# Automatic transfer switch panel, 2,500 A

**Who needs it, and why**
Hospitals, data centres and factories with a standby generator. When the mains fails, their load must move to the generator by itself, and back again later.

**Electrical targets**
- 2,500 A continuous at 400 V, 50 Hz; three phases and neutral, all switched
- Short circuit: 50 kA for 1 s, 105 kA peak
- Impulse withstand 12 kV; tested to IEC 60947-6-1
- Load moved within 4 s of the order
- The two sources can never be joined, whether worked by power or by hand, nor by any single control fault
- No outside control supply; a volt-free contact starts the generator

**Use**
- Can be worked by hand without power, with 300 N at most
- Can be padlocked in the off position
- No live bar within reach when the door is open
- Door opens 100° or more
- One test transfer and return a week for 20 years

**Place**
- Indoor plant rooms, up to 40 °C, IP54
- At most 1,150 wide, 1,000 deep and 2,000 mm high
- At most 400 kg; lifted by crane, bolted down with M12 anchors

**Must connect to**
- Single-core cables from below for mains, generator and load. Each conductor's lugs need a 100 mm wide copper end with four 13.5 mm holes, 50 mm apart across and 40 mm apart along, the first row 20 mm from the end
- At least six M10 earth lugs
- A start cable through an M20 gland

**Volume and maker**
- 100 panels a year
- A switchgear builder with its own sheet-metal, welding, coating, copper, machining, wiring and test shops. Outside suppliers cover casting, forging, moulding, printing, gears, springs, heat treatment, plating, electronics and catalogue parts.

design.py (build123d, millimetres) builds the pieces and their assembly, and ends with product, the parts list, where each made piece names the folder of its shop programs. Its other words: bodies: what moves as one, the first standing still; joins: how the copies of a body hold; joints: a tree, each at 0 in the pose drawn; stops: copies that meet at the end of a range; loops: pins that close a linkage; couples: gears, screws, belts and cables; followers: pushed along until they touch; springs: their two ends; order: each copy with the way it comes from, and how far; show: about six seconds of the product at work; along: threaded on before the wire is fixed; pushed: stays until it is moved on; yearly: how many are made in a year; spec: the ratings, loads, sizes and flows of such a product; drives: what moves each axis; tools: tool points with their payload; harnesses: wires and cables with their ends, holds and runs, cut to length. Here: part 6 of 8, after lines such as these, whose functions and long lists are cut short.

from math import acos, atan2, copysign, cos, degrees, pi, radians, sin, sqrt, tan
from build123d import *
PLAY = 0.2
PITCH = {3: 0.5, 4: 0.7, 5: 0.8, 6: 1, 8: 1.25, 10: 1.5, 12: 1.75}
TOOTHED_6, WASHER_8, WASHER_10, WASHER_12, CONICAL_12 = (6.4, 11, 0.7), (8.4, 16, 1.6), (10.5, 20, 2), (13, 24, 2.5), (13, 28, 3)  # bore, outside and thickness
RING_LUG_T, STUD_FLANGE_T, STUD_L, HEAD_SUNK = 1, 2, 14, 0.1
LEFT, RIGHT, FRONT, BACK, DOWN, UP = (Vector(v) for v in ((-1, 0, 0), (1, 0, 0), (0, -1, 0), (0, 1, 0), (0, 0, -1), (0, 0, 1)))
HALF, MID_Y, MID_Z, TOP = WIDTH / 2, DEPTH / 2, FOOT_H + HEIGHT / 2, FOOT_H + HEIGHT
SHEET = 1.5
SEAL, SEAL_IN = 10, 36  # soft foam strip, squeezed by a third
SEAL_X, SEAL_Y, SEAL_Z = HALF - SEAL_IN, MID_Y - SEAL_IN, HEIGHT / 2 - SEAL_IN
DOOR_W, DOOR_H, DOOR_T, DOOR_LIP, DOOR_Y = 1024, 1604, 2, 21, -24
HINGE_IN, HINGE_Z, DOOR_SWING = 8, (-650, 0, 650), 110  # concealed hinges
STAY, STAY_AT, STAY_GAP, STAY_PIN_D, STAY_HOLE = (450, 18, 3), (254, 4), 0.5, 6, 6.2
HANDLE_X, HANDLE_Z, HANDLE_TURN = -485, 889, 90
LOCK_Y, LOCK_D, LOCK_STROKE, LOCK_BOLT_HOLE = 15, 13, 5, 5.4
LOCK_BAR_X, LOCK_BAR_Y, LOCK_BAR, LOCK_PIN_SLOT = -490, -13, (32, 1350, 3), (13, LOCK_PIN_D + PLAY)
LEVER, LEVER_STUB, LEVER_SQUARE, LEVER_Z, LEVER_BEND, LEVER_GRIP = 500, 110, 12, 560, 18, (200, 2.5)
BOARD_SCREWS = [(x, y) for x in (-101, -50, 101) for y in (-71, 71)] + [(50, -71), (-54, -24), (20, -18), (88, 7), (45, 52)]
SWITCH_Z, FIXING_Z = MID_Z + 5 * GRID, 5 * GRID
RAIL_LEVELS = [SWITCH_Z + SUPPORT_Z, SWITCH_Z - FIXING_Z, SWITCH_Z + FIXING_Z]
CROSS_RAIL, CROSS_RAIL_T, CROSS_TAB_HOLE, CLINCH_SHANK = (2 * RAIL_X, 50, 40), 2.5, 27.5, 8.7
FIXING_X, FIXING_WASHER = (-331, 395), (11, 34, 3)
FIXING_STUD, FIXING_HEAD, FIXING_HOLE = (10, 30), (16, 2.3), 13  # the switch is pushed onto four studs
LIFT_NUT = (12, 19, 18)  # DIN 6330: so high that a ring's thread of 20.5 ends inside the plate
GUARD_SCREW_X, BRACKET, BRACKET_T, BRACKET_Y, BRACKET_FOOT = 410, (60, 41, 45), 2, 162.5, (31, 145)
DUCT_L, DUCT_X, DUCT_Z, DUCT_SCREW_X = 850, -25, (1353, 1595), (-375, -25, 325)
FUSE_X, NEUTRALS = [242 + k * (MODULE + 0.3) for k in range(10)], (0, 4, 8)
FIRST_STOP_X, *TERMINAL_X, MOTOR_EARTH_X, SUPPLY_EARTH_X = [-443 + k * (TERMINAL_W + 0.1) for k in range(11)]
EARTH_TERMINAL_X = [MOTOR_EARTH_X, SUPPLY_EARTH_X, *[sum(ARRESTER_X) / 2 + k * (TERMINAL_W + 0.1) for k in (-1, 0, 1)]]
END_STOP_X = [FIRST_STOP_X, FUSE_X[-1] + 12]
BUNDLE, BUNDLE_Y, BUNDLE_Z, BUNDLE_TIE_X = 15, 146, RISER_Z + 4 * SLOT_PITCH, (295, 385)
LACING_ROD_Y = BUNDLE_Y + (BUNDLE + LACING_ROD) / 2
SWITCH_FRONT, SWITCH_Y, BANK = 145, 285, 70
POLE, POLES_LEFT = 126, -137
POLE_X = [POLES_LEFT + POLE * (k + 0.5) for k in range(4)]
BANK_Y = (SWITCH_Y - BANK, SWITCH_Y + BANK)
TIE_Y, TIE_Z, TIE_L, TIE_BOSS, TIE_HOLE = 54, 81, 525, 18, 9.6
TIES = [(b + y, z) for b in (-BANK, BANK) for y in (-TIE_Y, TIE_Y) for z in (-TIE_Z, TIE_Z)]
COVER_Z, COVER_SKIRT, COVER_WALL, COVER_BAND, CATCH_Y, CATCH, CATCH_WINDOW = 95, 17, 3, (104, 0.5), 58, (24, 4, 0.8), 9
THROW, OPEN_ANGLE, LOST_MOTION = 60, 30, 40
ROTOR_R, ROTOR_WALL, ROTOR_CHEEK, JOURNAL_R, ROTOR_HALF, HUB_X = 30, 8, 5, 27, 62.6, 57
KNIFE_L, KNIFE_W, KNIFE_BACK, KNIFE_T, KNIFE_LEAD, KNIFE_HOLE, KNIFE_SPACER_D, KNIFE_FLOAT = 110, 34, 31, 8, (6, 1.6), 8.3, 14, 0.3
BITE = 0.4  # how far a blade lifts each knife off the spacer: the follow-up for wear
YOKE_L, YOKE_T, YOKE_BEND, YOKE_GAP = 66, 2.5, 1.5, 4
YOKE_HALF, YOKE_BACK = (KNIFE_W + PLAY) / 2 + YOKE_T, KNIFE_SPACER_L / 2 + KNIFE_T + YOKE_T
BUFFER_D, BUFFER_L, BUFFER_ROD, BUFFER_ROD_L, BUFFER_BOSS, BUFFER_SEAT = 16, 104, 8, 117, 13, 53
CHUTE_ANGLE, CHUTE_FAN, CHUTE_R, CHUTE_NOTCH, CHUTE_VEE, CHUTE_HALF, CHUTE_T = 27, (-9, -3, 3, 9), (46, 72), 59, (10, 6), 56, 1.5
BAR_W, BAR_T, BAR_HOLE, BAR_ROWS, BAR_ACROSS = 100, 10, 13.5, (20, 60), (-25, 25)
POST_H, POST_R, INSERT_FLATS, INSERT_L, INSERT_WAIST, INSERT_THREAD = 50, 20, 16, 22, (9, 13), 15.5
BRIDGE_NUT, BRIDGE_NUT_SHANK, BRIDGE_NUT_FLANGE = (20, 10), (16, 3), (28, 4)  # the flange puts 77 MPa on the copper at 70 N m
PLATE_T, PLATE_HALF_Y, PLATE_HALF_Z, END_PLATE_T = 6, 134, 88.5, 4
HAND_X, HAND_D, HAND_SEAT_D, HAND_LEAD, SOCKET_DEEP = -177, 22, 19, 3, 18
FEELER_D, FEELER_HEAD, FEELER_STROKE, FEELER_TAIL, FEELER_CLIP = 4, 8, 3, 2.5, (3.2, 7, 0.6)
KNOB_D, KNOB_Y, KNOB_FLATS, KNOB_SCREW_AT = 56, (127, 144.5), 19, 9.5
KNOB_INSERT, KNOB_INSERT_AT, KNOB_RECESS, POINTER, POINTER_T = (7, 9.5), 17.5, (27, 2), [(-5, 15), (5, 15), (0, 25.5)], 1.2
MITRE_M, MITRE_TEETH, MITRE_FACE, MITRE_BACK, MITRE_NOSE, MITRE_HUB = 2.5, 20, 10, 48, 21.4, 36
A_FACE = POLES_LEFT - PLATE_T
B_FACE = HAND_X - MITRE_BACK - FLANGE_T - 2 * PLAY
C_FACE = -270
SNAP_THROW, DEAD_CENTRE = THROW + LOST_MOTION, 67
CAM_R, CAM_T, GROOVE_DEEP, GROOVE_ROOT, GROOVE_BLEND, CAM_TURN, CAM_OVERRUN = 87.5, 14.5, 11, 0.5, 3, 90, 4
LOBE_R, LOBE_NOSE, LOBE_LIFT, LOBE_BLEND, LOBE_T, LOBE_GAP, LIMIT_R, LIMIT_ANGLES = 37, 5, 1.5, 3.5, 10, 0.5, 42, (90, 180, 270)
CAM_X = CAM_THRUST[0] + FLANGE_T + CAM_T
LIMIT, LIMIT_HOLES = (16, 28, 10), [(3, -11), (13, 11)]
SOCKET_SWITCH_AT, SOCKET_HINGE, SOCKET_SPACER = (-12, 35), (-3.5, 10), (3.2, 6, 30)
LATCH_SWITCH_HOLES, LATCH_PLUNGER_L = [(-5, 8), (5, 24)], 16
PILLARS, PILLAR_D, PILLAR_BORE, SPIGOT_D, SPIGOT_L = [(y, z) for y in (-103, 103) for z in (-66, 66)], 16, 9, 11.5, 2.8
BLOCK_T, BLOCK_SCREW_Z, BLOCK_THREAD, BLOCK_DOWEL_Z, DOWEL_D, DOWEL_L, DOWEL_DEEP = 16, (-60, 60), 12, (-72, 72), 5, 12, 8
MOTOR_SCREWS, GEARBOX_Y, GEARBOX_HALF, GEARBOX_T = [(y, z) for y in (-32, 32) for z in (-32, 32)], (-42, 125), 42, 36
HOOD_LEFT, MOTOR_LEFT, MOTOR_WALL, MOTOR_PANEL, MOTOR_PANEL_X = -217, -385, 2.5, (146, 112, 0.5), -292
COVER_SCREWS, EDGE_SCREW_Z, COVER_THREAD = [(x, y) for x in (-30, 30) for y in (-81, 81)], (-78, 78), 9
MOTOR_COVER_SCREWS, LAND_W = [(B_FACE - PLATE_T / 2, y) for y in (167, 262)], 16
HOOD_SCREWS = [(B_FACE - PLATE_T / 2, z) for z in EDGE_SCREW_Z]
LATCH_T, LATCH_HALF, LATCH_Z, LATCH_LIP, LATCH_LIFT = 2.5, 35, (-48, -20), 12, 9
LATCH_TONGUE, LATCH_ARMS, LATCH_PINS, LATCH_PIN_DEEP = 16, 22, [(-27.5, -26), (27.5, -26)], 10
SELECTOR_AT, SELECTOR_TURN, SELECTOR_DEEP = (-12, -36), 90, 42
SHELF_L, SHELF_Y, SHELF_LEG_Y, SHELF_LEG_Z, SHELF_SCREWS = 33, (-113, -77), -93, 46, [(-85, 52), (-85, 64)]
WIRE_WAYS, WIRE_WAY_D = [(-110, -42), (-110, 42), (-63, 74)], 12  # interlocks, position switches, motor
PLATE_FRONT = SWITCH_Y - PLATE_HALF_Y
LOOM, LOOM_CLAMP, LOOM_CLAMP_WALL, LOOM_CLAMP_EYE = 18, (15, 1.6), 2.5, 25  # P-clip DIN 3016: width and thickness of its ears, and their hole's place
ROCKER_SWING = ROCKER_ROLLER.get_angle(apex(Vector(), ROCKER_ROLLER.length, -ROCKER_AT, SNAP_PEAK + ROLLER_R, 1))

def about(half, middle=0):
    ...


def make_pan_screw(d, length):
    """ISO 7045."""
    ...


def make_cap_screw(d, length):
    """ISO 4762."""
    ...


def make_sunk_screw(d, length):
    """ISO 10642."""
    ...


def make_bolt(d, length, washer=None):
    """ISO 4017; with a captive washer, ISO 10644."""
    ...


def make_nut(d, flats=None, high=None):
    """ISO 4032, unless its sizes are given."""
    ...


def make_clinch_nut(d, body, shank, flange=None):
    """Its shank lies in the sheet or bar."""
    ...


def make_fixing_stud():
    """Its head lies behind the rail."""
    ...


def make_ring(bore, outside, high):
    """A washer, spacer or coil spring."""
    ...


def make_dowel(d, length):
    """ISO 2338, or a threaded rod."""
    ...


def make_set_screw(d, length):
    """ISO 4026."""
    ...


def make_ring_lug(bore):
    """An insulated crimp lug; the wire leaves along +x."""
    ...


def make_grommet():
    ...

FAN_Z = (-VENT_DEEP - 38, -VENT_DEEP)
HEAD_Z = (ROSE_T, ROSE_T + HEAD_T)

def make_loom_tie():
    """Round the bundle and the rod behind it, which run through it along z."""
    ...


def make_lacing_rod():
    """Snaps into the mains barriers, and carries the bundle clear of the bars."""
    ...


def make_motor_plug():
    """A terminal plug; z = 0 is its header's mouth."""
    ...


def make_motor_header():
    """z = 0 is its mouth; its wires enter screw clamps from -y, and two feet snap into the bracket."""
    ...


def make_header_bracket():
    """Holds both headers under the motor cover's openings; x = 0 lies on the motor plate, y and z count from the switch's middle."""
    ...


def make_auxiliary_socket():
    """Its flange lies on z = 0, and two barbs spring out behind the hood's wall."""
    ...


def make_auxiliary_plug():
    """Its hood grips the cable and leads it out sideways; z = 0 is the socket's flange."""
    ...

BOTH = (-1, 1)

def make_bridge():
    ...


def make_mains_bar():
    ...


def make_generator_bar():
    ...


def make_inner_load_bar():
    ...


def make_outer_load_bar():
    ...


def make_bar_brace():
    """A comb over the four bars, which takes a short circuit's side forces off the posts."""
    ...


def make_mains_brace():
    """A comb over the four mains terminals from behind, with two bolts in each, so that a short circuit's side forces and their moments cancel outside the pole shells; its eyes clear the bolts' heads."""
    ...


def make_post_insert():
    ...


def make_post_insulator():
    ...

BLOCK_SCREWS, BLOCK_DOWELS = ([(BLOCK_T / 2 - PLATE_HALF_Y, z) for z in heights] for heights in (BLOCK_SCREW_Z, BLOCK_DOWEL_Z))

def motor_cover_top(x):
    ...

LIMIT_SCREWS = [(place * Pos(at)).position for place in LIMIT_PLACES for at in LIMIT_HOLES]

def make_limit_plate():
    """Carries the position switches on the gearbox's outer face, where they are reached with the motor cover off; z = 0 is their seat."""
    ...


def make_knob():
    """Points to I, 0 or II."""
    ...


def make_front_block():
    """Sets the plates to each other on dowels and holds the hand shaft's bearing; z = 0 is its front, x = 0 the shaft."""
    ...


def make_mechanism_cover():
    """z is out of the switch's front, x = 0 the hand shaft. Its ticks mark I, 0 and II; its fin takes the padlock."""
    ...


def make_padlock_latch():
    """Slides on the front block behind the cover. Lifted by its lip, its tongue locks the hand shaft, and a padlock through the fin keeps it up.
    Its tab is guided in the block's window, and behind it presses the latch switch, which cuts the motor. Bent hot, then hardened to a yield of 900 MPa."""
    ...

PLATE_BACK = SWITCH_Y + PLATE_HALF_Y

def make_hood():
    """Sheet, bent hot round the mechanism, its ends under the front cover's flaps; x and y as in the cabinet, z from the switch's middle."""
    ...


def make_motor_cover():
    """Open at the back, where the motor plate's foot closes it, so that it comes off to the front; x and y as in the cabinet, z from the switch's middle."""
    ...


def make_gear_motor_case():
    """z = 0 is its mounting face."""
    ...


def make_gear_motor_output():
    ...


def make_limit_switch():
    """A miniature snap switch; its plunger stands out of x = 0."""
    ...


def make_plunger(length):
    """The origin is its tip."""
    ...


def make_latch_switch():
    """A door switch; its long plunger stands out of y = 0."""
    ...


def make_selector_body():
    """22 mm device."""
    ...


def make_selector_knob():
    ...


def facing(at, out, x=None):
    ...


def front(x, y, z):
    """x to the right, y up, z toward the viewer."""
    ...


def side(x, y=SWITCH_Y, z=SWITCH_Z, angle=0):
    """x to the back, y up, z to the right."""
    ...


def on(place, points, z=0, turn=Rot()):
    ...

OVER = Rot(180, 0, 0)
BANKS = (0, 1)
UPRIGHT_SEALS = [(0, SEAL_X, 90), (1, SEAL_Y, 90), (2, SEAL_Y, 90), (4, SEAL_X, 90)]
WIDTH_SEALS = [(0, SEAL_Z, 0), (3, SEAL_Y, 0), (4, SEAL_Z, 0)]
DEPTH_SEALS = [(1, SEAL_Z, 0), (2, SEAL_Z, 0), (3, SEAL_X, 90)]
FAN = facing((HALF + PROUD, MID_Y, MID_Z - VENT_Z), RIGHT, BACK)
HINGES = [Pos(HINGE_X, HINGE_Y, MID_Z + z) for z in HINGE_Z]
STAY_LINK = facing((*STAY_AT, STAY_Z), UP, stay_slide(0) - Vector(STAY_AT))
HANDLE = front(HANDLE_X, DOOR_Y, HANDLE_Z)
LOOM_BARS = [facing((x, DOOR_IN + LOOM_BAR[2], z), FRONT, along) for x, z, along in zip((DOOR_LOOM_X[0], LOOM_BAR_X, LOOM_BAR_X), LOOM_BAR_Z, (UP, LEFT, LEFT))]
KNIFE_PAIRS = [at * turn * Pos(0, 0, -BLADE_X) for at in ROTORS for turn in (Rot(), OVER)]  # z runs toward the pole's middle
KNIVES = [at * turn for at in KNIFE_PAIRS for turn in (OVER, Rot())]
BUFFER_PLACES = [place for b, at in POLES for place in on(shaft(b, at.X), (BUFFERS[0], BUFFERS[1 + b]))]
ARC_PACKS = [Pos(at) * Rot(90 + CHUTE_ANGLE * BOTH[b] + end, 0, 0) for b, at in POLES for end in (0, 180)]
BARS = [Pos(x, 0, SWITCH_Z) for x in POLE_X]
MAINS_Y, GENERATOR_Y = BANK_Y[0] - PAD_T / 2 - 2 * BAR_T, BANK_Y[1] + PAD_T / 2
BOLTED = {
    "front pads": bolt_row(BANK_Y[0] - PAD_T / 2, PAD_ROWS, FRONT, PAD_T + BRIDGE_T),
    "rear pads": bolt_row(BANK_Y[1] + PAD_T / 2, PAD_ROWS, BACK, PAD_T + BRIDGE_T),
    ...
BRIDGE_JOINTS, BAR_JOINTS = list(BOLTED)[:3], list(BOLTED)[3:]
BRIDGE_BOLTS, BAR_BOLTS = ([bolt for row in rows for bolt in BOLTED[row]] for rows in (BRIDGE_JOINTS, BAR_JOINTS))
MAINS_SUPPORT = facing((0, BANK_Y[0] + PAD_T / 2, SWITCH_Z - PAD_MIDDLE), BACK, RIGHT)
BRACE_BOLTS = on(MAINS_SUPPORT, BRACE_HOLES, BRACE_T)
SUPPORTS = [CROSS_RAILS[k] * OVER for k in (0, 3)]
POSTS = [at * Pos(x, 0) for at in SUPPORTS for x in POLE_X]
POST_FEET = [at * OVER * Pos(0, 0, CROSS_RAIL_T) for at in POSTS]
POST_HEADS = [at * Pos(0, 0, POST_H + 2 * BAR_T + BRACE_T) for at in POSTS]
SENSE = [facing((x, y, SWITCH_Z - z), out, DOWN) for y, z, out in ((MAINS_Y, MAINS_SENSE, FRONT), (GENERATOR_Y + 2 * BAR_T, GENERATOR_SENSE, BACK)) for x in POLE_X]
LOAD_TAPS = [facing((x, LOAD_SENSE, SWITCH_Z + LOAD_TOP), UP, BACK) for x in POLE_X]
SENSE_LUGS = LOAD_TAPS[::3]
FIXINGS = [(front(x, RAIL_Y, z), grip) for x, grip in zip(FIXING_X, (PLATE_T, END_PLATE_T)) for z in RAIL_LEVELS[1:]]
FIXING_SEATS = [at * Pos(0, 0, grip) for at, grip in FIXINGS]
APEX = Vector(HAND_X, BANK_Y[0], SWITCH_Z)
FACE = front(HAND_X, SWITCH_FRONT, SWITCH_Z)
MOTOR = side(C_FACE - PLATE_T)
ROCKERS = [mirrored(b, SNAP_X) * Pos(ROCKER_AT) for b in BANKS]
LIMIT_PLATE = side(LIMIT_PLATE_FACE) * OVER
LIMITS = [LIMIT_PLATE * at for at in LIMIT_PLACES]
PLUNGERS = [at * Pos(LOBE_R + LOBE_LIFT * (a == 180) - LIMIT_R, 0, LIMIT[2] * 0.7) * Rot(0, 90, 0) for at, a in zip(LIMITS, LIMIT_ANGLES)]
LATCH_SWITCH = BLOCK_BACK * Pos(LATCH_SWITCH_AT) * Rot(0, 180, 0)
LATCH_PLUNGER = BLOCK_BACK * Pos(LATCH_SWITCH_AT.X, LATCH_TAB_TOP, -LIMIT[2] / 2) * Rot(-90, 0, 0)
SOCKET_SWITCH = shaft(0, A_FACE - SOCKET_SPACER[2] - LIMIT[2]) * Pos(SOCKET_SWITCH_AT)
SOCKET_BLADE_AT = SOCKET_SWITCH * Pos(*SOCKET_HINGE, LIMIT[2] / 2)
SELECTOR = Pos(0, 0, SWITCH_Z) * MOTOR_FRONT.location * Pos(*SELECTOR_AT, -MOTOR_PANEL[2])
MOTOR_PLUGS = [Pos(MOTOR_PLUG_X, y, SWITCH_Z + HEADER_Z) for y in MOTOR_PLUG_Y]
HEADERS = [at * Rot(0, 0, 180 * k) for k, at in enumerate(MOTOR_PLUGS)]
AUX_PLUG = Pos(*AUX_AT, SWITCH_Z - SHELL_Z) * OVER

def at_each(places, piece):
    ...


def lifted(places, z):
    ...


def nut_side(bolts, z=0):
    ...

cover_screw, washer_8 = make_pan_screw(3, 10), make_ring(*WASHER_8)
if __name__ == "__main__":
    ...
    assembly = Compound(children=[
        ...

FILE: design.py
        *at_each(on(SOCKET_SWITCH, LIMIT_HOLES, LIMIT[2]), make_ring(*SOCKET_SPACER)),  # Socket switch spacer
        *at_each(on(SOCKET_SWITCH, LIMIT_HOLES, 0, OVER), make_cap_screw(3, 45)),  # Socket switch screw
        LATCH_SWITCH * make_latch_switch(),  # Latch switch-1
        LATCH_PLUNGER * make_plunger(LATCH_PLUNGER_L),  # Latch switch plunger-1
        *at_each(on(LATCH_SWITCH, LATCH_SWITCH_HOLES, LIMIT[2]), make_pan_screw(3, 16)),  # Latch switch screw
        front(HAND_X, PLATE_FRONT, SWITCH_Z) * make_front_block(),  # Front block-1
        *at_each(on(side(POLES_LEFT - HEAD_SUNK), BLOCK_SCREWS) + on(side(B_FACE - PLATE_T + HEAD_SUNK), BLOCK_SCREWS, 0, OVER), make_sunk_screw(5, 16)),  # Block screw
        *at_each(on(side(A_FACE), BLOCK_DOWELS, -DOWEL_L / 2 - 0.5) + on(side(B_FACE), BLOCK_DOWELS, 0.5 - DOWEL_L / 2), make_dowel(DOWEL_D, DOWEL_L)),  # Block dowel
        front(HAND_X, KNOB_Y[1], SWITCH_Z) * make_knob(),  # Knob-1
        facing((HAND_X - KNOB_INSERT_AT, KNOB_Y[1] - KNOB_SCREW_AT, SWITCH_Z), LEFT) * make_ring(5, *KNOB_INSERT),  # Knob insert-1
        facing((HAND_X - KNOB_FLATS / 2 - 16, KNOB_Y[1] - KNOB_SCREW_AT, SWITCH_Z), LEFT) * make_set_screw(5, 16),  # Knob screw-1
        MOTOR * make_gear_motor_case(),  # Gear motor case-1
        MOTOR * make_gear_motor_output(),  # Gear motor output-1
        LIMIT_PLATE * make_limit_plate(),  # Limit plate-1
        *at_each(on(LIMIT_PLATE, MOTOR_SCREWS), make_cap_screw(6, 45)),  # Gear motor screw
        *at_each(on(MOTOR, WIRE_WAYS) + on(side(B_FACE - PLATE_T), WIRE_WAYS[:1]), make_grommet()),  # Grommet
        *at_each(LIMITS, make_limit_switch()),  # Limit switch
        *at_each(PLUNGERS, make_plunger(10)),  # Limit switch plunger
        *at_each(on(LIMIT_PLATE, LIMIT_SCREWS, LIMIT[2]), make_pan_screw(3, 14)),  # Limit switch screw
        Pos(0, 0, SWITCH_Z) * make_hood(),  # Mechanism hood-1
        *at_each(on(front(0, PLATE_BACK + COVER_WALL, SWITCH_Z), HOOD_SCREWS, 0, OVER), cover_screw),  # Hood screw
        FACE * make_mechanism_cover(),  # Mechanism cover-1
        *at_each(on(FACE, COVER_SCREWS, -COVER_WALL), cover_screw),  # Mechanism cover screw
        FACE * make_padlock_latch(),  # Padlock latch-1
        *at_each(on(FACE, LATCH_PINS, -COVER_WALL - PLAY - DOWEL_L), make_dowel(DOWEL_D, DOWEL_L)),  # Latch pin
        Pos(0, 0, SWITCH_Z) * make_motor_cover(),  # Motor cover-1
        *at_each([facing((x, y, SWITCH_Z + s * motor_cover_top(x)), UP * s) for s in BOTH for x, y in MOTOR_COVER_SCREWS], cover_screw),  # Motor cover screw
        SELECTOR * make_selector_body(),  # Selector body-1
        SELECTOR * make_selector_knob(),  # Selector knob-1
        SELECTOR * OVER * Pos(0, 0, MOTOR_WALL - MOTOR_PANEL[2]) * make_nut(22, 27, 4),  # Selector nut-1
        Pos(C_FACE, SWITCH_Y, SWITCH_Z) * make_header_bracket(),  # Header bracket-1
        *at_each(on(side(C_FACE + BRACKET_T), SHELF_SCREWS), make_pan_screw(3, 8)),  # Header bracket screw
        *at_each(HEADERS, make_motor_header()),  # Motor header
        *at_each(MOTOR_PLUGS, make_motor_plug()),  # Motor plug
        AUX_PLUG * make_auxiliary_socket(),  # Auxiliary socket-1
        AUX_PLUG * make_auxiliary_plug(),  # Auxiliary plug-1
        *at_each(BARS, make_bridge()),  # Bridge
        *at_each([at * Pos(0, MAINS_Y + k * BAR_T) for k in (1, 0) for at in BARS], make_mains_bar()),  # Mains bar
        *at_each([at * Pos(0, GENERATOR_Y + k * BAR_T) for k in (0, 1) for at in BARS], make_generator_bar()),  # Generator bar
        *at_each(BARS, make_inner_load_bar()),  # Inner load bar
        *at_each(BARS, make_outer_load_bar()),  # Outer load bar
        *at_each(lifted([at for at, _ in BRIDGE_BOLTS], CONICAL_12[2]), make_bolt(12, 50)),  # Bridge bolt
        *at_each(nut_side(BRIDGE_BOLTS), make_clinch_nut(12, BRIDGE_NUT, BRIDGE_NUT_SHANK, BRIDGE_NUT_FLANGE)),  # Bridge nut
        *at_each(lifted([at for at, _ in BAR_BOLTS], WASHER_12[2]), make_bolt(12, 60, WASHER_12)),  # Bar bolt
        *at_each(nut_side(BAR_BOLTS) + [at for at, _ in BRIDGE_BOLTS], make_ring(*CONICAL_12)),  # Conical washer
        *at_each(nut_side(BAR_BOLTS, CONICAL_12[2]), make_nut(12)),  # Bar nut
        *at_each(POSTS, make_post_insulator()),  # Post insulator
        *at_each([at * end for at in POSTS for end in (Pos(), Pos(0, 0, POST_H) * OVER)], make_post_insert()),  # Post insert
        *at_each(lifted(SUPPORTS, POST_H + 2 * BAR_T), make_bar_brace()),  # Bar brace
        MAINS_SUPPORT * make_mains_brace(),  # Mains brace-1
        *at_each(lifted(BRACE_BOLTS, WASHER_12[2]), make_bolt(12, 40, WASHER_12)),  # Brace bolt
        *at_each(lifted(POST_FEET, WASHER_10[2]), make_bolt(10, 16, WASHER_10)),  # Post foot bolt
        *at_each(lifted(POST_HEADS, WASHER_10[2]), make_bolt(10, 55, WASHER_10)),  # Post head bolt
        *at_each(SENSE_LUGS, make_ring_lug(5.3)),  # Sense lug
        *at_each(SENSE + lifted(SENSE_LUGS, RING_LUG_T) + LOAD_TAPS[1:3], make_pan_screw(5, 8)),  # Sense screw
        *at_each([side(x, BUNDLE_Y, BUNDLE_Z) for x in BUNDLE_TIE_X], make_loom_tie()),  # Loom tie
        side(0, LACING_ROD_Y, BUNDLE_Z) * make_lacing_rod(),  # Lacing rod-1
        *at_each(lifted([at for at, _ in FIXINGS], -CROSS_RAIL_T), make_fixing_stud()),  # Fixing stud
        *at_each(FIXING_SEATS, make_ring(*FIXING_WASHER)),  # Large washer
        *at_each(lifted(FIXING_SEATS, FIXING_WASHER[2]), make_nut(10)),  # Fixing nut
    ])


# ------------------------------------------------------------------ Product


def named(piece, first, last=None):
    return [f"{piece}-{k}" for k in range(first, (last or first) + 1)]


def share(piece, k, each):
    """The copies that belong to unit k, of which each unit has so many."""
    return named(piece, k * each + 1, (k + 1) * each)


def ones(*pieces):
    return [f"{piece}-1" for piece in pieces]


def made(material, finish, **more):
    return {"material": material, "finish": finish, **more}


def bought(what, finish=None, **more):
    return {"bought": what, **({"finish": finish} if finish else {}), **more}


def thread(d, start, end, male=False, pitch=None):
    return {"male": male, "d": d, "pitch": pitch or PITCH[d], "from": list(start), "to": list(end)}


def washered_bolt(d, length, washer):
    return bought(f"hexagon head screw with a captive plain washer, ISO 10644 M{d} x {length}, 8.8", ZINC, material="bolt steel 23MnB4", threads=[thread(d, (0, 0, -washer[2]), (0, 0, -length), True)])


GREY, DARK, BLACK, WHITE, YELLOW = "#cbcdca paint", "#66676a plastic", "#18191a plastic", "#e9e8e3 plastic", "#f2c200 plastic"
ZINC = "zinc steel"
PAINTED, GALVANISED, PLATED = made("steel DC01", GREY), made("galvanised steel DX51D", ZINC), made("mild steel S235", ZINC)
TURNED, TOUGH, NITRIDED = made("free-cutting steel 11SMnPb30", ZINC), made("alloy steel 42CrMo4", "blackened steel"), made("nitriding steel 31CrMoV9", "blackened steel")
COPPER, BRONZE = made("copper ETP", "copper"), made("bronze CuSn12", "bronze")
FAN_UNIT = "filter fan 150 x 150 with external rotor motor, 230 V 19 W, 55 m3/h, IP54"
MOTOR_UNIT = "gear motor 230 V 120 W, 75 N m at 10 rpm, hollow square output, with a clutch that frees it for hand operation"
LIMIT_UNIT, LOCK_UNIT, SELECTOR_UNIT = "miniature snap switch 250 V 5 A", "push lock cylinder 13 mm", "selector switch 22 mm, two positions, 250 V 6 A"
LATCH_UNIT, SOCKET_UNIT = "door switch with a break contact, opens after 2 of 10 mm, 250 V 5 A", "miniature snap switch with a hinge lever, 250 V 5 A"
STEEL = {"material": "mild steel S235"}

PIECES = {
    **dict.fromkeys(["Lock upright", "Hinge upright", "Rear upright", "Sill", "Width member", "Top width member", "Depth member", "Top depth member", "Floor", "Back wall", "Side wall", "Roof", "Door"], PAINTED),
    **dict.fromkeys(["Corner plate", "Hinge plate", "Door stile", "Door rail", "Hinge lug", "Lock guide"], made("mild steel S235", GREY)),
    **dict.fromkeys(["Foot wall", "Foot plate"], made("mild steel S235", "#a9aaa6 paint")),
    **dict.fromkeys(["Side rail", "Cross rail", "Cleat rail", "Guard bracket", "Guard cheek", "Control plate", "Controller clamp"], GALVANISED),
    **dict.fromkeys(["Hinge leaf", "Lock bar", "Lock spindle", "Lock crank", "Middle plate", "Motor plate", "Long pillar", "Short pillar", "Shaft spacer", "Cam spacer", "Rocker cheek", "Limit plate"], PLATED),
    **dict.fromkeys(["Hinge pin", "Knife stud", "Feeler pin"], made("cold-heading steel C10C", ZINC)),
    "Keeper": TURNED,
    **dict.fromkeys(["Rotor shaft", "Cam shaft", "Drive dog", "Cam crank", "Stop arm", "Rocker pivot", "Hand shaft", "Hand lever", "Padlock latch"], TOUGH),
    **dict.fromkeys(["Cam", "Snap cam", "Cam gear", "Idler gear"], NITRIDED),
    "Crank roller": made("bearing steel 100Cr6", "steel"),
    **dict.fromkeys(["Mains bar", "Generator bar", "Inner load bar", "Outer load bar", "Earth bar"], COPPER),
    **dict.fromkeys(["Terminal", "Knife", "Bridge"], made("copper ETP", "silver")),
    **dict.fromkeys(["Switch earth bond", "Gland earth bond"], made("copper ETP", "tin")),
    **dict.fromkeys(["Journal", "Shaft sleeve", "Rocker hub", "Hand bearing"], BRONZE),
    **dict.fromkeys(["Handle rose", "Handle head"], made("PA12", BLACK)),
    **dict.fromkeys(["Pole cover", "Mechanism cover", "Motor cover"], made("PC-ABS V0", DARK)),
    "Controller fascia": made("PC-ABS V0", BLACK),
    "Knob": made("PA12", DARK),
    **dict.fromkeys(["Warning label", "Guard label", "Lifting label"], made("PET", YELLOW)),
    **dict.fromkeys(["Guard", "Lower guard", "Side guard", "Display pane"], made("PC", "clear")),
    **dict.fromkeys(["Pole pane", "Phase barrier", "Mains barrier"], made("PC V0", "clear")),
    **dict.fromkeys(["Pole shell", "Rotor"], made("BMC", WHITE)),
    **dict.fromkeys(["Contact spring", "Snap spring", "Feeler spring"], made("spring steel", "steel")),
    "Gland plate": made("aluminium 5052-H32", "aluminium"),
    "Controller gasket": made("foam", "black rubber"),
    "Gland plate gasket": made("rubber EPDM", "black rubber"),
    "Key membrane": made("rubber EPDM", "black rubber"),
    "Foot cap": made("ABS", BLACK),
    "Controller back": made("ABS V0", BLACK),
    "Handle grip": made("PA12", "#34393b plastic"),
    "Controller board": made("FR4", "green plastic"),
    "Arc plate": made("steel DC01", ZINC, set=True),
    "Arc cheek": made("vulcanised fibre", "#8a8c8e plastic"),
    "Knife yoke": made("steel DC01", ZINC),
    **dict.fromkeys(["Knife pin", "Buffer rod"], made("pultruded GRP", "#b9b57e plastic")),
    "Pole plate": made("mild steel S235", ZINC, threads=[thread(8, (*at, 0), (*at, PLATE_T)) for at in TIES + PILLARS]),
    "End plate": made("mild steel S235", "#66676a paint"),
    "Front block": made("aluminium 6061-T6", "aluminium"),
    "Switch lobe": made("acetal (POM)", WHITE),
    "Mechanism hood": made("ABS V0", WHITE),
    **dict.fromkeys(["Bar brace", "Mains brace"], made("GPO-3 laminate", "#9c2f24 plastic")),
    "Post insulator": made("BMC", "#9c2f24 plastic"),
    **dict.fromkeys(["Post insert", "Knife spacer"], made("brass C360", "brass")),
    **dict.fromkeys(["Stay rail", "Stay lug"], made("mild steel S235", GREY)),
    "Door stay": PLATED,
    **dict.fromkeys(["Loom bracket", "Header bracket"], GALVANISED),
    "Loom bar": PAINTED,
    "Lacing rod": made("pultruded GRP", BLACK),
    **dict.fromkeys(["Gland plate screw", "Side rail screw", "Cleat rail screw", "Bracket screw", "Guard screw", "Side guard screw", "Guard cheek screw", "Control plate screw", "Riser screw", "Loom clamp screw"], bought("TAPPING 5.5x13")),
    "Wall screw": bought("TAPPING 5.5x19", "blackened steel"),
    "Roof screw": bought("TAPPING 5.5x19"),
    **dict.fromkeys(["Duct screw", "DIN rail screw", "Loom bracket screw"], bought("TAPPING 4.2x9.5")),
    "Clamp screw": bought("TAPPING 3.5x32"),
    "Foot cap screw": bought("TAPPING 2.9x9.5", "blackened steel"),
    **dict.fromkeys(["Board screw", "Rose screw"], bought("TAPPING 2.9x9.5")),
    "Foot bolt": bought("ISO4762 M12x20"),
    "Hinge screw": bought("ISO4762 M5x14"),
    "Keeper screw": bought("ISO4762 M5x10"),
    "Pillar screw": bought("ISO4762 M8x140"),
    "Gear motor screw": bought("ISO4762 M6x45"),
    "Lobe screw": bought("ISO4762 M6x12"),
    "Socket switch screw": bought("ISO4762 M3x45"),
    "Latch switch screw": bought("ISO7045 M3x16"),
    "Block screw": bought("ISO10642 M5x16"),
    "Earth lead screw": bought("ISO7045 M6x10"),
    "Sense screw": bought("ISO7045 M5x8"),
    **dict.fromkeys(["Motor cover screw", "Mechanism cover screw", "Hood screw"], bought("ISO7045 M3x10")),
    "Header bracket screw": bought("ISO7045 M3x8"),
    "Knob screw": bought("ISO4026 M5x16"),
    "Knob insert": bought("knurled heat-set threaded insert M5 x 9.5", "brass", material="brass C360", threads=[thread(5, (0, 0, 0), (0, 0, KNOB_INSERT[1]))]),
    "Limit switch screw": bought("ISO7045 M3x14"),
    "Cross rail bolt": bought("ISO4017 M6x12"),
    "Bar bolt": washered_bolt(12, 60, WASHER_12),
    "Bridge bolt": bought("ISO4017 M12x50"),
    "Post foot bolt": washered_bolt(10, 16, WASHER_10),
    "Post head bolt": washered_bolt(10, 55, WASHER_10),
    "Brace bolt": washered_bolt(12, 40, WASHER_12),
    "Earth bond bolt": bought("ISO4017 M10x30"),
    "Earth bar screw": bought("ISO4017 M8x25"),
    "Fixing stud": bought("self-clinching stud M10 x 30, knurled under its head", ZINC, material="bolt steel 23MnB4", threads=[thread(10, (0, 0, CROSS_RAIL_T + 1), (0, 0, FIXING_STUD[1]), True)]),
    "Bridge nut": bought("press-in nut M12 with a flange of 28 and a knurled shank", ZINC, material="steel C45", threads=[thread(12, (0, 0, -BRIDGE_NUT_SHANK[1]), (0, 0, BRIDGE_NUT[1]))]),
    "Tie rod": bought(f"ROD M8x{TIE_L}"),
    "Bar nut": bought("ISO4032 M12"),
    **dict.fromkeys(["Fixing nut", "Earth bond nut"], bought("ISO4032 M10")),
    "Tie rod nut": bought("ISO4032 M8"),
    **dict.fromkeys(["Earth nut", "Loom nut"], bought("ISO4032 M6")),
    "Cross rail nut": bought("CLINCH M6"),
    **dict.fromkeys(["Tie rod washer", "Pillar washer", "Earth bar washer"], bought("ISO7089 M8")),
    "Large washer": bought("large plain washer for M10, 11 x 34 x 3", ZINC, **STEEL),
    "Conical washer": bought("conical spring washer for M12", ZINC, material="spring steel"),
    "Earth bond washer": bought("conical spring washer for M10", ZINC, material="spring steel"),
    "Keeper washer": bought("heavy plain washer DIN 7349 for M5, 5.3 x 15 x 2", ZINC, **STEEL),
    "Lobe washer": bought("large plain washer for M6, 6.4 x 18 x 1.6", ZINC, **STEEL),
    "Wave washer": bought("DIN137 M12"),
    "Knife clip": bought("DIN6799 7"),
    "Feeler clip": bought("DIN6799 3.2"),
    **dict.fromkeys(["E-clip", "Stay clip"], bought("DIN6799 5")),
    "Stay pin": bought("headed pin 6 x 11.5 with a groove for an E-clip", ZINC, material="steel C45"),
    "Earth washer": bought("toothed lock washer DIN 6798 A for M6", ZINC, material="spring steel"),
    "Spindle pin": bought("ISO2338 3x30"),
    "Lock crank pin": bought("ISO2338 8x14"),
    **dict.fromkeys(["Block dowel", "Latch pin"], bought("ISO2338 5x12")),
    "Idler key": bought("parallel key DIN 6885 B, 4 x 4 x 10", "steel", material="steel C45"),
    "Snap roller": bought("needle track roller NATV6, 6 x 19 x 12", "steel", material="bearing steel 100Cr6"),
    "Buffer": bought(f"silicone sleeve for an {BUFFER_ROD} mm rod, {BUFFER_D} x {BUFFER_L}", "#9c2f24 plastic", material="silicone"),
    **{name: bought(f"hardened and ground dowel pin {size}, 60 HRC", "steel", material="bearing steel 100Cr6") for name, size in (("Stop pin", "10 x 16"), ("Roller pin", "6 x 22"), ("Crank pin", "8 x 26"))},
    "Weld nut": bought("weld nut M12", GREY, **STEEL, threads=[thread(12, (0, 0, 0), (0, 0, 10))]),
    "Lifting nut": bought("high nut M12, DIN 6330, for a hoist ring", ZINC, **STEEL, threads=[thread(12, (0, 0, 0), (0, 0, LIFT_NUT[2]))]),
    "Earth bar nut": bought("weld nut M8", GREY, **STEEL, threads=[thread(8, (0, 0, 0), (0, 0, 6.5))]),
    "Socket switch spacer": bought("spacer sleeve 6 x 3.2 x 30", ZINC, **STEEL),
    "Wall spacer": bought("spacer sleeve 12 x 6.4 x 6.5", ZINC, **STEEL),
    "Roof spacer": bought("spacer sleeve 20 x 13.5 x 6.5", ZINC, **STEEL),
    **{name: bought(what, finish, **STEEL, threads=[thread(6, (0, 0, STUD_FLANGE_T), (0, 0, STUD_L), True)]) for name, what, finish in
       (("Earth stud", "earthing weld stud M6 x 12 with a contact flange, and a cap that keeps the powder off both", "copper"), ("Loom stud", "flanged weld stud M6 x 12", ZINC))},
    "Eye bolt": bought("lifting eye bolt M12, 340 kg", ZINC, **STEEL, threads=[thread(12, (0, 0, 0), (0, 0, -27), True)]),
    "Cable gland": bought("cable gland M20 x 1.5 with a blanking plug", "grey plastic", material="PA6", threads=[thread(20, (0, 0, 0), (0, 0, -10), True, 1.5)]),
    "Gland nut": bought("gland lock nut M20 x 1.5", "grey plastic", material="PA6", threads=[thread(20, (0, 0, 0), (0, 0, 5), pitch=1.5)]),

    **{f"{name} seal": bought(f"self-adhesive foam strip {SEAL} x {SEAL}, {2 * half - SEAL:.0f} long", "black rubber", material="foam") for name, half in (("Upright", SEAL_Z), ("Width", SEAL_X), ("Depth", SEAL_Y))},
    "Grommet": bought("rubber grommet for a 12 mm hole", "black rubber", material="rubber EPDM"),
    **{name: bought(f"clip-on edge protection strip for sheet of {SHEET}, {length} long", BLACK, material="PVC") for name, length in (("Edge strip", 140), ("Tab edge strip", 40))},
    "Sense lug": bought("insulated ring lug M5, 6 mm2, 125 C", YELLOW, material="copper", grams=2),
    "Exit filter": bought("exit filter 150 x 150, IP54", "#c4c7c5 plastic", material="ABS", grams=110),
    "Filter grille": bought("snap-in louvre grille for a 150 x 150 filter", "#c4c7c5 plastic", material="ABS"),
    "Filter mat": bought("filter mat G3, 118 x 118 x 12", WHITE, material="felt", grams=4),
    "Fan housing": bought(FAN_UNIT, "#c4c7c5 plastic", material="ABS", grams=570),
    "Fan rotor": bought(FAN_UNIT, BLACK, material="ABS", grams=140),
    "Lock barrel": bought(LOCK_UNIT, "blackened steel", material="zinc"),
    "Lock plunger": bought(LOCK_UNIT, "blackened steel", material="brass C360"),
    "Tie mount": bought("adhesive cable tie mount", "#efe9c8 plastic", material="PA6"),
    "Cable tie": bought("cable tie 100 mm", "#d8d5c4 plastic", material="PA6", flexible=True),
    "Loom tie": bought("cable tie 100 mm, cut short", "#d8d5c4 plastic", material="PA6", flexible=True),
    "Key": bought("key with a plastic bow", BLACK, material="brass C360", grams=7),
    "Lever grip": bought(f"push-on grip for {LEVER_SQUARE} mm square bar, {LEVER_GRIP[0]} long", "#b02a22 plastic", material="TPE"),
    "Lever clip": bought("adhesive tool clip 12 mm", BLACK, material="PA6"),
    "Loom clamp": bought(f"rubber-lined P-clip DIN 3016, {LOOM} x {LOOM_CLAMP[0]}, for M6", "black rubber", **STEEL, grams=10),
    "Plan pocket": bought("plan pocket A4", "grey plastic", material="PS"),
    "Pocket tape": bought("double-sided foam tape 19 x 1, 240 long", "grey plastic", material="foam"),
    "Light pipe": bought("light pipe 3 x 10", "clear", material="PC"),
    "Display": bought("graphic liquid crystal display 128 x 64, 5 V 0.5 W", "#7d7a62 plastic", material="glass", grams=70),
    "Round key switch": bought("tactile key switch 12 x 12 with a round cap", WHITE, material="PA6", grams=2),
    "Square key switch": bought("tactile key switch 12 x 12 with a square cap", "#a3452f plastic", material="PA6", grams=2),
    "Motor plug": bought("latching terminal plug with coding keys, 5 ways at 5.08, 400 V 12 A", "#6fbf86 plastic", material="PA6", grams=8),
    "Motor header": bought("header for a terminal plug, with screw clamps, coding keys and snap-in feet, 5 ways at 5.08, 400 V 12 A", "#6fbf86 plastic", material="PA6", grams=8),
    "Auxiliary socket": bought("snap-in panel socket with tabs, 6 ways at 4.2, 250 V 5 A", BLACK, material="PA6", grams=9),
    "Auxiliary plug": bought("latching plug with a side-entry hood and cable clamp, 6 ways at 4.2, 250 V 5 A", BLACK, material="PA6", grams=16),
    "Wiring duct": bought(f"slotted wiring duct 40 x 60 with lid, {DUCT_L} long", "#55585a plastic", material="PVC"),
    "Riser duct": bought("slotted wiring duct 40 x 60 with lid, 1000 long", "#aaa9a2 plastic", material="PVC"),
    "DIN rail": bought("DIN rail 35 x 7.5, slotted", ZINC, **STEEL),
    "Fuse holder": bought("fuse holder for DIN rail with fuse 10 x 38, 500 V 6 A, two entries of 6 mm2 to a clamp", WHITE, material="PA6", grams=60),
    "Arrester fuse holder": bought("three-pole fuse holder for DIN rail with fuses 14 x 51, gG 500 V 50 A, 100 kA", WHITE, material="PA6", grams=360),
    "Neutral link": bought("neutral link holder for DIN rail, 10 x 38, 500 V, two entries of 6 mm2 to a clamp", "#b9c8e4 plastic", material="PA6", grams=60),
    "Contactor": bought("modular contactor for DIN rail, 230 V 20 A, coil 24 V 3 W, two entries to a clamp", "#d5d6d2 plastic", material="PA6", grams=210),
    "Supply contactor": bought("modular contactor for DIN rail, two make and two break contacts, 400 V 25 A, coil 230 V 4 W, two entries to a clamp", "#d5d6d2 plastic", material="PA6", grams=330),
    "Voltage relay": bought("undervoltage relay for DIN rail, 230 V 1 W, drops out at 195 V, contact 250 V 5 A", "#d5d6d2 plastic", material="PA6", grams=70),
    "Surge arrester": bought("surge arrester for DIN rail, type 2, three phases and neutral, 230/400 V, protection level 1.5 kV", "#d5d6d2 plastic", material="PA6", grams=380),
    "Power supply": bought("buffered power supply for DIN rail, 230 V to 24 V 30 W", "#4b4e52 plastic", material="PC", grams=420),
    "Thermostat": bought("cabinet thermostat for DIN rail, 250 V 10 A", "#3d66a8 plastic", material="PA6", grams=45),
    "Control terminal": bought("terminal block for DIN rail, 4 mm2", "grey plastic", material="PA6", grams=9),
    "Earth terminal": bought("earth terminal block for DIN rail, four wires of 6 mm2", "#8fb02c plastic", material="PA6", grams=22),
    "End clamp": bought("end clamp for DIN rail", "grey plastic", material="PA6"),
    "Idler mitre gear": bought("mitre gear, module 2.5, 20 teeth, hardened, bore 24, hub turned to 34 with a keyseat", "blackened steel", material="alloy steel 42CrMo4"),
    "Hand mitre gear": bought("mitre gear, module 2.5, 20 teeth, hardened, bore broached 14 square, hub ground to 30", "blackened steel", material="alloy steel 42CrMo4"),
    "Gear motor case": bought(MOTOR_UNIT, "aluminium", material="aluminium A380", grams=3300),
    "Gear motor output": bought(MOTOR_UNIT, "steel", material="steel C45", grams=130),
    "Limit switch": bought(LIMIT_UNIT, BLACK, material="PA6", grams=6),
    "Limit switch plunger": bought(LIMIT_UNIT, "red plastic", material="PA6"),
    "Latch switch": bought(LATCH_UNIT, BLACK, material="PA6", grams=7),
    "Latch switch plunger": bought(LATCH_UNIT, "red plastic", material="PA6"),
    "Socket switch": bought(SOCKET_UNIT, BLACK, material="PA6", grams=6),
    "Socket switch lever": bought(SOCKET_UNIT, "steel", material="stainless steel 304"),
    "Selector body": bought(SELECTOR_UNIT, "chrome", material="PA6", grams=40, threads=[thread(22, (0, 0, 0), (0, 0, -14), True, 1)]),
    "Selector knob": bought(SELECTOR_UNIT, WHITE, material="PA6"),
    "Selector nut": bought("lock nut M22 x 1", BLACK, material="PA6", threads=[thread(22, (0, 0, 0), (0, 0, 4), pitch=1)]),
}
PIECES = {name: piece if "bought" in piece else {"folder": name.lower().replace(" ", "_"), **piece} for name, piece in PIECES.items()}

UPRIGHT_NAMES = ["Lock upright-1", "Hinge upright-1", "Rear upright-1", "Rear upright-2"]
CORNER_UPRIGHTS = [UPRIGHT_NAMES[k] for k in (0, 1, 3, 2)]
WIDTH_NAMES, DEPTH_NAMES = ["Sill-1", "Width member-1", "Top width member-1", "Width member-2"], named("Depth member", 1, 2) + named("Top depth member", 1, 2)
PANELS = ["Back wall-1", "Side wall-1", "Side wall-2", "Roof-1", "Door-1"]
NUMERALS = ("I", "II")


def seals_of(panel):
    rings = (("Upright seal", UPRIGHT_SEALS), ("Width seal", WIDTH_SEALS), ("Depth seal", DEPTH_SEALS))
    return [share(piece, k, 2) for piece, rows in rings for k, row in enumerate(rows) if row[0] == panel]


def joined(kind, base, *copies):
    return [[copy, base, kind] for group in copies for copy in ([group] if isinstance(group, str) else group)]


def bridge_fasteners(piece, row, pole, before=0):
    """One pole's share of a row of the bridges' bolts, washers or nuts."""
    counts = [len(BOLTED[name]) for name in BRIDGE_JOINTS]
    first, count = before + sum(counts[:row]), counts[row] // len(POLE_X)
    return named(piece, first + pole * count + 1, first + (pole + 1) * count)


RAIL_DEVICES = [c for piece, count in (("Fuse holder", len(FUSE_X) - len(NEUTRALS)), ("Neutral link", len(NEUTRALS)), ("Contactor", 2), ("Supply contactor", 1), ("Power supply", 1), ("Thermostat", 1),
                                       ("Voltage relay", 1), ("Surge arrester", 2), ("Arrester fuse holder", 2), ("Control terminal", len(TERMINAL_X)), ("Earth terminal", len(EARTH_TERMINAL_X)),
                                       ("End clamp", len(END_STOP_X))) for c in named(piece, 1, count)]
BOARD_PARTS = ones("Display") + named("Round key switch", 1, 10) + named("Square key switch", 1, 2)
LOOM_MOUNTS = named("Loom stud", 1, 2) + named("Loom bar", 1, len(LOOM_BARS))
DOOR_SEALS = seals_of(4)
RAIL_STUDS = [[f"Fixing stud-{k}" for k, (at, _) in enumerate(FIXINGS, 1) if abs(at.position.Z - z) < 1] for z in RAIL_LEVELS]

JOINS = [
    # The frame and the feet are MAG welded, studs projection welded, the door's inner frame stitch welded and its seams sealed
    *[j for k, ends in enumerate(((0, 1), (3, 2), (3, 2), (0, 1))) for j in joined("weld", WIDTH_NAMES[k], [UPRIGHT_NAMES[e] for e in ends])],
    *[j for k, ends in enumerate(((0, 3), (1, 2), (1, 2), (0, 3))) for j in joined("weld", DEPTH_NAMES[k], [UPRIGHT_NAMES[e] for e in ends])],
    *[j for k in range(8) for j in joined("weld", f"Corner plate-{k + 1}", CORNER_UPRIGHTS[k % 4], f"Weld nut-{k + 1}", WIDTH_NAMES[(0, 1, 3, 2)[k // 2]], DEPTH_NAMES[(0, 1, 3, 2)[k // 4 * 2 + k % 2]])],
    *[j for k in (0, 1) for j in joined("weld", CORNER_UPRIGHTS[2 + k], share("Earth bar nut", k, 2))],
    ["Lifting nut-1", "Motor plate-1", "weld"], ["Lifting nut-2", "End plate-1", "weld"],
    *joined("weld", "Floor-1", WIDTH_NAMES[:2], DEPTH_NAMES[:2]),
    *[j for k in range(4) for j in joined("weld", f"Foot wall-{k + 1}", share("Foot plate", k, 2))],
    *[[f"Earth stud-{k + 1}", panel, "weld"] for k, panel in enumerate([*PANELS, WIDTH_NAMES[3], WIDTH_NAMES[2]])],
    *joined("weld", "Hinge upright-1", named("Hinge plate", 1, 3)),
    *joined("weld", "Door-1", named("Door stile", 1, 2), named("Door rail", 1, 2), named("Lock guide", 1, 4), LOOM_MOUNTS),
    *joined("weld", "Door stile-1", named("Hinge lug", 1, 6)),
    *joined("weld", "Stay rail-1", ones("Sill", "Hinge upright")), ["Stay lug-1", "Door rail-1", "weld"],
    ["Lock crank-1", "Lock spindle-1", "weld"],
    *[j for k in range(4) for j in joined("glue", PANELS[k], *seals_of(k))],
    *[[seal, f"Door stile-{2 - k}", "glue"] for k, seal in enumerate(DOOR_SEALS[0][::-1])],
    *[[seal, f"Door rail-{2 - k}", "glue"] for k, seal in enumerate(DOOR_SEALS[1])],
    *[[f"Warning label-{k + 1}", PANELS[k - 1], "glue"] for k in range(4)],
    *joined("glue", "Door-1", "Tie mount-1", "Lifting label-1", named("Pocket tape", 1, 2), named("Lever clip", 1, 2)),
    *joined("glue", "Plan pocket-1", named("Pocket tape", 1, 2)),
    *joined("glue", "Controller fascia-1", ones("Controller gasket", "Display pane", "Key membrane")),
    ["Guard label-1", "Guard-1", "glue"], *joined("glue", "Handle head-1", ones("Handle grip", "Lock barrel")),
    *joined("tie", "Cable tie-1", "Tie mount-1", named("Key", 1, 2)),
    *joined("solder", "Controller board-1", BOARD_PARTS),
    *joined("press", "Controller fascia-1", named("Light pipe", 1, 9)),
    ["Spindle pin-1", "Handle head-1", "press"], ["Lock crank pin-1", "Lock crank-1", "press"], ["Knob insert-1", "Knob-1", "press"], ["Lever grip-1", "Hand lever-1", "press"],
    *[j for k in range(4) for j in joined("press", f"Cross rail-{k + 1}", share("Cross rail nut", k, 4))],
    *[j for k, studs in enumerate(RAIL_STUDS) for j in joined("press", f"Cross rail-{k + 1}", studs)],
    *[j for k in range(4) for row in range(3) for j in joined("press", f"Bridge-{k + 1}", bridge_fasteners("Bridge nut", row, k))],
    *[[f"Buffer-{k + 1}", f"Buffer rod-{k + 1}", "press"] for k in range(len(BUFFER_PLACES))],
    *[[plate, cheek, "stake"] for k in range(len(ARC_PACKS)) for plate in share("Arc plate", k, len(CHUTE_FAN)) for cheek in share("Arc cheek", k, 2)],
    *[j for k in range(8) for j in joined("glue", f"Rotor-{k + 1}", share("Knife pin", k, 2))],
    *[j for b in BANKS for piece in ("Rocker hub", "Roller pin") for j in joined("press", f"{piece}-{b + 1}", share("Rocker cheek", b, 2))],
    *[j for b in (1, 2) for j in joined("press", f"Rotor shaft-{b}", f"Drive dog-{b}", f"Cam crank-{b}")],
    *[[f"{pin}-{b}", f"{piece}-{b}", "press"] for b in (1, 2) for pin, piece in (("Crank pin", "Cam crank"), ("Stop pin", "Stop arm"))],
    *joined("press", "Cam shaft-1", ones("Cam", "Cam gear")), ["Idler gear-1", "Idler mitre gear-1", "press"],
    ["Hand mitre gear-1", "Hand shaft-1", "press"], *joined("press", "Front block-1", "Hand bearing-1", named("Block dowel", 1, 4), named("Latch pin", 1, 2)),
    *joined("snap", "Motor plate-1", named("Grommet", 1, 3)), ["Grommet-4", "Middle plate-1", "snap"],
    *joined("snap", "Header bracket-1", named("Motor header", 1, 2)), *[[f"Motor plug-{k}", f"Motor header-{k}", "snap"] for k in (1, 2)],
    *joined("snap", "Auxiliary socket-1", ones("Mechanism hood", "Auxiliary plug")), *joined("clamp", "Control plate-1", ones("Edge strip", "Tab edge strip")),
    *joined("snap", "Lacing rod-1", named("Mains barrier", 1, 3)), *joined("tie", "Lacing rod-1", named("Loom tie", 1, 2)),
    ["Exit filter-1", "Side wall-1", "snap"], ["Fan housing-1", "Side wall-2", "snap"], ["Filter grille-1", "Exit filter-1", "snap"], ["Filter grille-2", "Fan housing-1", "snap"],
    *joined("snap", "Hand lever-1", named("Lever clip", 1, 2)),
    *joined("snap", "DIN rail-1", RAIL_DEVICES),
    *[j for k in range(4) for j in joined("snap", f"Pole cover-{k + 1}", share("Pole shell", k, 2))],
    *[j for k, rods in enumerate(((2, 4), (6, 8), (5, 7))) for rod in rods for j in joined("snap", f"Tie rod-{rod}", share("Phase barrier", k, 3))],
    *[j for rod in (1, 3) for j in joined("snap", f"Tie rod-{rod}", named("Mains barrier", 1, 3))],
    *[j for k in range(8) for j in joined("overmould", f"Post insulator-{k + 1}", share("Post insert", k, 2))],
]


def bank_share(b, *counts):
    return [copy for piece, each in counts for copy in share(piece, b, each)]


def knife_bodies(k):
    """Each knife of pair k lifts by itself: the outer one with the stud, the inner one against the spring."""
    outer, inner = ([f"Knife-{n}", f"Knife yoke-{n}"] for n in (2 * k + 1, 2 * k + 2))
    return {f"knife {2 * k + 1}": outer + [f"Knife {piece}-{k + 1}" for piece in ("stud", "clip", "spacer")], f"knife {2 * k + 2}": inner + [f"Contact spring-{k + 1}"]}


BODIES = {
    "frame": [],
    "door": ones("Door", "Stay lug", "Stay pin", "Stay clip", "Handle rose", "Wave washer", "Tie mount", "Cable tie", "Hand lever", "Lever grip", "Plan pocket", "Warning label", "Lifting label", "Controller fascia", "Controller gasket", "Display pane", "Key membrane", "Controller board", "Controller back")
    + [c for piece, count in (("Door stile", 2), ("Door rail", 2), ("Hinge lug", 6), ("Hinge pin", 3), ("Lock guide", 4), ("E-clip", 7), ("Rose screw", 2), ("Key", 2), ("Lever clip", 2), ("Loom clamp", 2), ("Loom nut", 2),
                              ("Pocket tape", 2), ("Light pipe", 9), ("Board screw", len(BOARD_SCREWS)), ("Controller clamp", 4), ("Clamp screw", 4)) for c in named(piece, 1, count)]
    + BOARD_PARTS + LOOM_MOUNTS + DOOR_SEALS[0] + DOOR_SEALS[1] + ["Earth stud-5", "Earth washer-5", "Earth nut-5"],
    "door stay": ["Door stay-1", "Stay pin-2", "Stay clip-2"],
    "handle": ones("Handle head", "Handle grip", "Lock barrel", "Lock spindle", "Spindle pin", "Lock crank", "Lock crank pin"),
    "lock plunger": ones("Lock plunger"),
    "lock bar": ones("Lock bar"),
    "cam": ones("Cam", "Cam shaft", "Cam gear", "Switch lobe", "Lobe washer", "Lobe screw", "Cam spacer", "Gear motor output") + named("Journal", 5, 6),
    "idler": ones("Idler gear", "Idler key", "Idler mitre gear"),
    "hand socket": ones("Hand shaft", "Hand mitre gear", "Feeler spring", "Knob", "Knob insert", "Knob screw"),
    "feeler": ones("Feeler pin", "Feeler clip"),
    "socket switch": ones("Socket switch lever"),
    "latch plunger": ones("Latch switch plunger"),
    **{f"shaft {n}": bank_share(b, ("Journal", 2), *[(piece, 1) for piece in ("Rotor shaft", "Drive dog", "Stop arm", "Stop pin", "Shaft spacer", "Snap cam", "Shaft sleeve", "Cam crank", "Crank pin", "Crank roller")])
       for b, n in enumerate(NUMERALS)},
    **{f"rotor {n}": bank_share(b, ("Rotor", 4), ("Knife pin", 8)) for b, n in enumerate(NUMERALS)},
    **{name: copies for k in range(len(KNIFE_PAIRS)) for name, copies in knife_bodies(k).items()},
    **{f"rocker {n}": bank_share(b, ("Rocker cheek", 2), ("Rocker hub", 1), ("Snap roller", 1), ("Roller pin", 1)) for b, n in enumerate(NUMERALS)},
    **{f"limit plunger {k + 1}": share("Limit switch plunger", k, 1) for k in range(3)},
    "padlock latch": ones("Padlock latch"),
    "selector": ones("Selector knob"),
    "fan": ones("Fan rotor"),
}


def joint(name, kind, base, at, axis, span=None, **more):
    return {"name": name, "type": kind, "on": base, "moves": name, "at": list(at), "axis": list(axis), **({"range": list(span)} if span else {}), **more}


def way(place):
    return place.z_axis.direction


JOINTS = [
    joint("door", "hinge", "frame", HINGES[1].position, UP, (0, DOOR_SWING), after={"lock plunger": LOCK_STROKE, "handle": HANDLE_TURN}, holds_by="hand"),
    joint("door stay", "hinge", "door", STAY_LINK.position + UP * STAY[2] / 2, UP),
    joint("handle", "hinge", "door", HANDLE.position, FRONT, (0, HANDLE_TURN), after={"lock plunger": LOCK_STROKE}, holds_by=["Wave washer-1", "Lock crank-1"]),
    joint("lock plunger", "slide", "handle", (HANDLE_X, DOOR_Y - HEAD_Z[1], HANDLE_Z + LOCK_Y), FRONT, (0, LOCK_STROKE), holds_by=["Lock barrel-1", "Lock plunger-1"]),
    joint("lock bar", "slide", "door", (LOCK_BAR_X, LOCK_BAR_Y, MID_Z), DOWN),
    joint("cam", "hinge", "frame", (CAM_X, SWITCH_Y, SWITCH_Z), RIGHT, about(CAM_TURN)),  # I, 0, II
    joint("idler", "hinge", "frame", (HAND_X - MITRE_BACK, BANK_Y[0], SWITCH_Z), RIGHT),
    joint("hand socket", "hinge", "frame", (HAND_X, PLATE_FRONT, SWITCH_Z), BACK),
    *[joint(f"shaft {n}", "hinge", "frame", (A_FACE, BANK_Y[b], SWITCH_Z), LEFT * BOTH[b], (0, SNAP_THROW)) for b, n in enumerate(NUMERALS)],
    *[joint(f"rotor {n}", "hinge", "frame", (POLE_X[0] - HUB_X, BANK_Y[b], SWITCH_Z), LEFT * BOTH[b], (0, THROW)) for b, n in enumerate(NUMERALS)],
    *[joint(f"knife {k + 1}", "slide", f"rotor {NUMERALS[2 * k // len(KNIVES)]}", at.position, way(at), (0, BITE + KNIFE_FLOAT)) for k, at in enumerate(lifted(KNIVES, YOKE_BACK - YOKE_T))],
    *[joint(f"rocker {n}", "hinge", "frame", ROCKERS[b].position, LEFT * BOTH[b], (0, ROCKER_SWING)) for b, n in enumerate(NUMERALS)],
    joint("feeler", "slide", "hand socket", APEX + FRONT * MITRE_BACK, BACK, (0, FEELER_STROKE)),
    joint("socket switch", "hinge", "frame", SOCKET_BLADE_AT.position, RIGHT, (0, 4.5)),
    joint("latch plunger", "slide", "frame", LATCH_PLUNGER.position, UP, (0, LATCH_LIFT)),
    *[joint(f"limit plunger {k + 1}", "slide", "frame", at.position, way(at), (-LOBE_LIFT, 0) if LIMIT_ANGLES[k] == 180 else (0, LOBE_LIFT)) for k, at in enumerate(PLUNGERS)],
    joint("padlock latch", "slide", "frame", (HAND_X, PLATE_FRONT, SWITCH_Z + LATCH_PINS[0][1]), UP, (0, LATCH_LIFT), holds_by="hand"),
    joint("selector", "hinge", "frame", SELECTOR.position, -way(SELECTOR), (0, SELECTOR_TURN), holds_by=["Selector body-1", "Selector knob-1"]),
    joint("fan", "hinge", "frame", (FAN * Pos(0, 0, sum(FAN_Z) / 2)).position, RIGHT),
]

# Order of assembly


def put(copies, out=None, travel=40, **more):
    step = {"put": [copies] if isinstance(copies, str) else list(copies), **more}
    return {**step, "from": list(out), "travel": travel} if out is not None else step


def moved(copies, *path):
    return put(copies, path=[list(move) for move in path])


def each(copies, out, travel=40):
    return [put(copy, out, travel) for copy in copies]


def group(name, *steps):
    return {"group": name, "steps": list(steps)}


def foot_steps(k):
    inward = BACK if k < 2 else FRONT
    return [group(f"foot {k + 1}", put(f"Foot wall-{k + 1}"), put(share("Foot plate", k, 2), inward, 120), put(f"Foot cap-{k + 1}", inward, 120), put(share("Foot cap screw", k, 2), -inward)),
            put(f"@foot {k + 1}", DOWN), moved(f"Foot bolt-{k + 1}", DOWN * 24, inward * 120)]


def earth_steps(k, out):
    """They go on over the lead's ring lug."""
    return each([f"Earth {piece}-{k}" for piece in ("washer", "nut")], out)
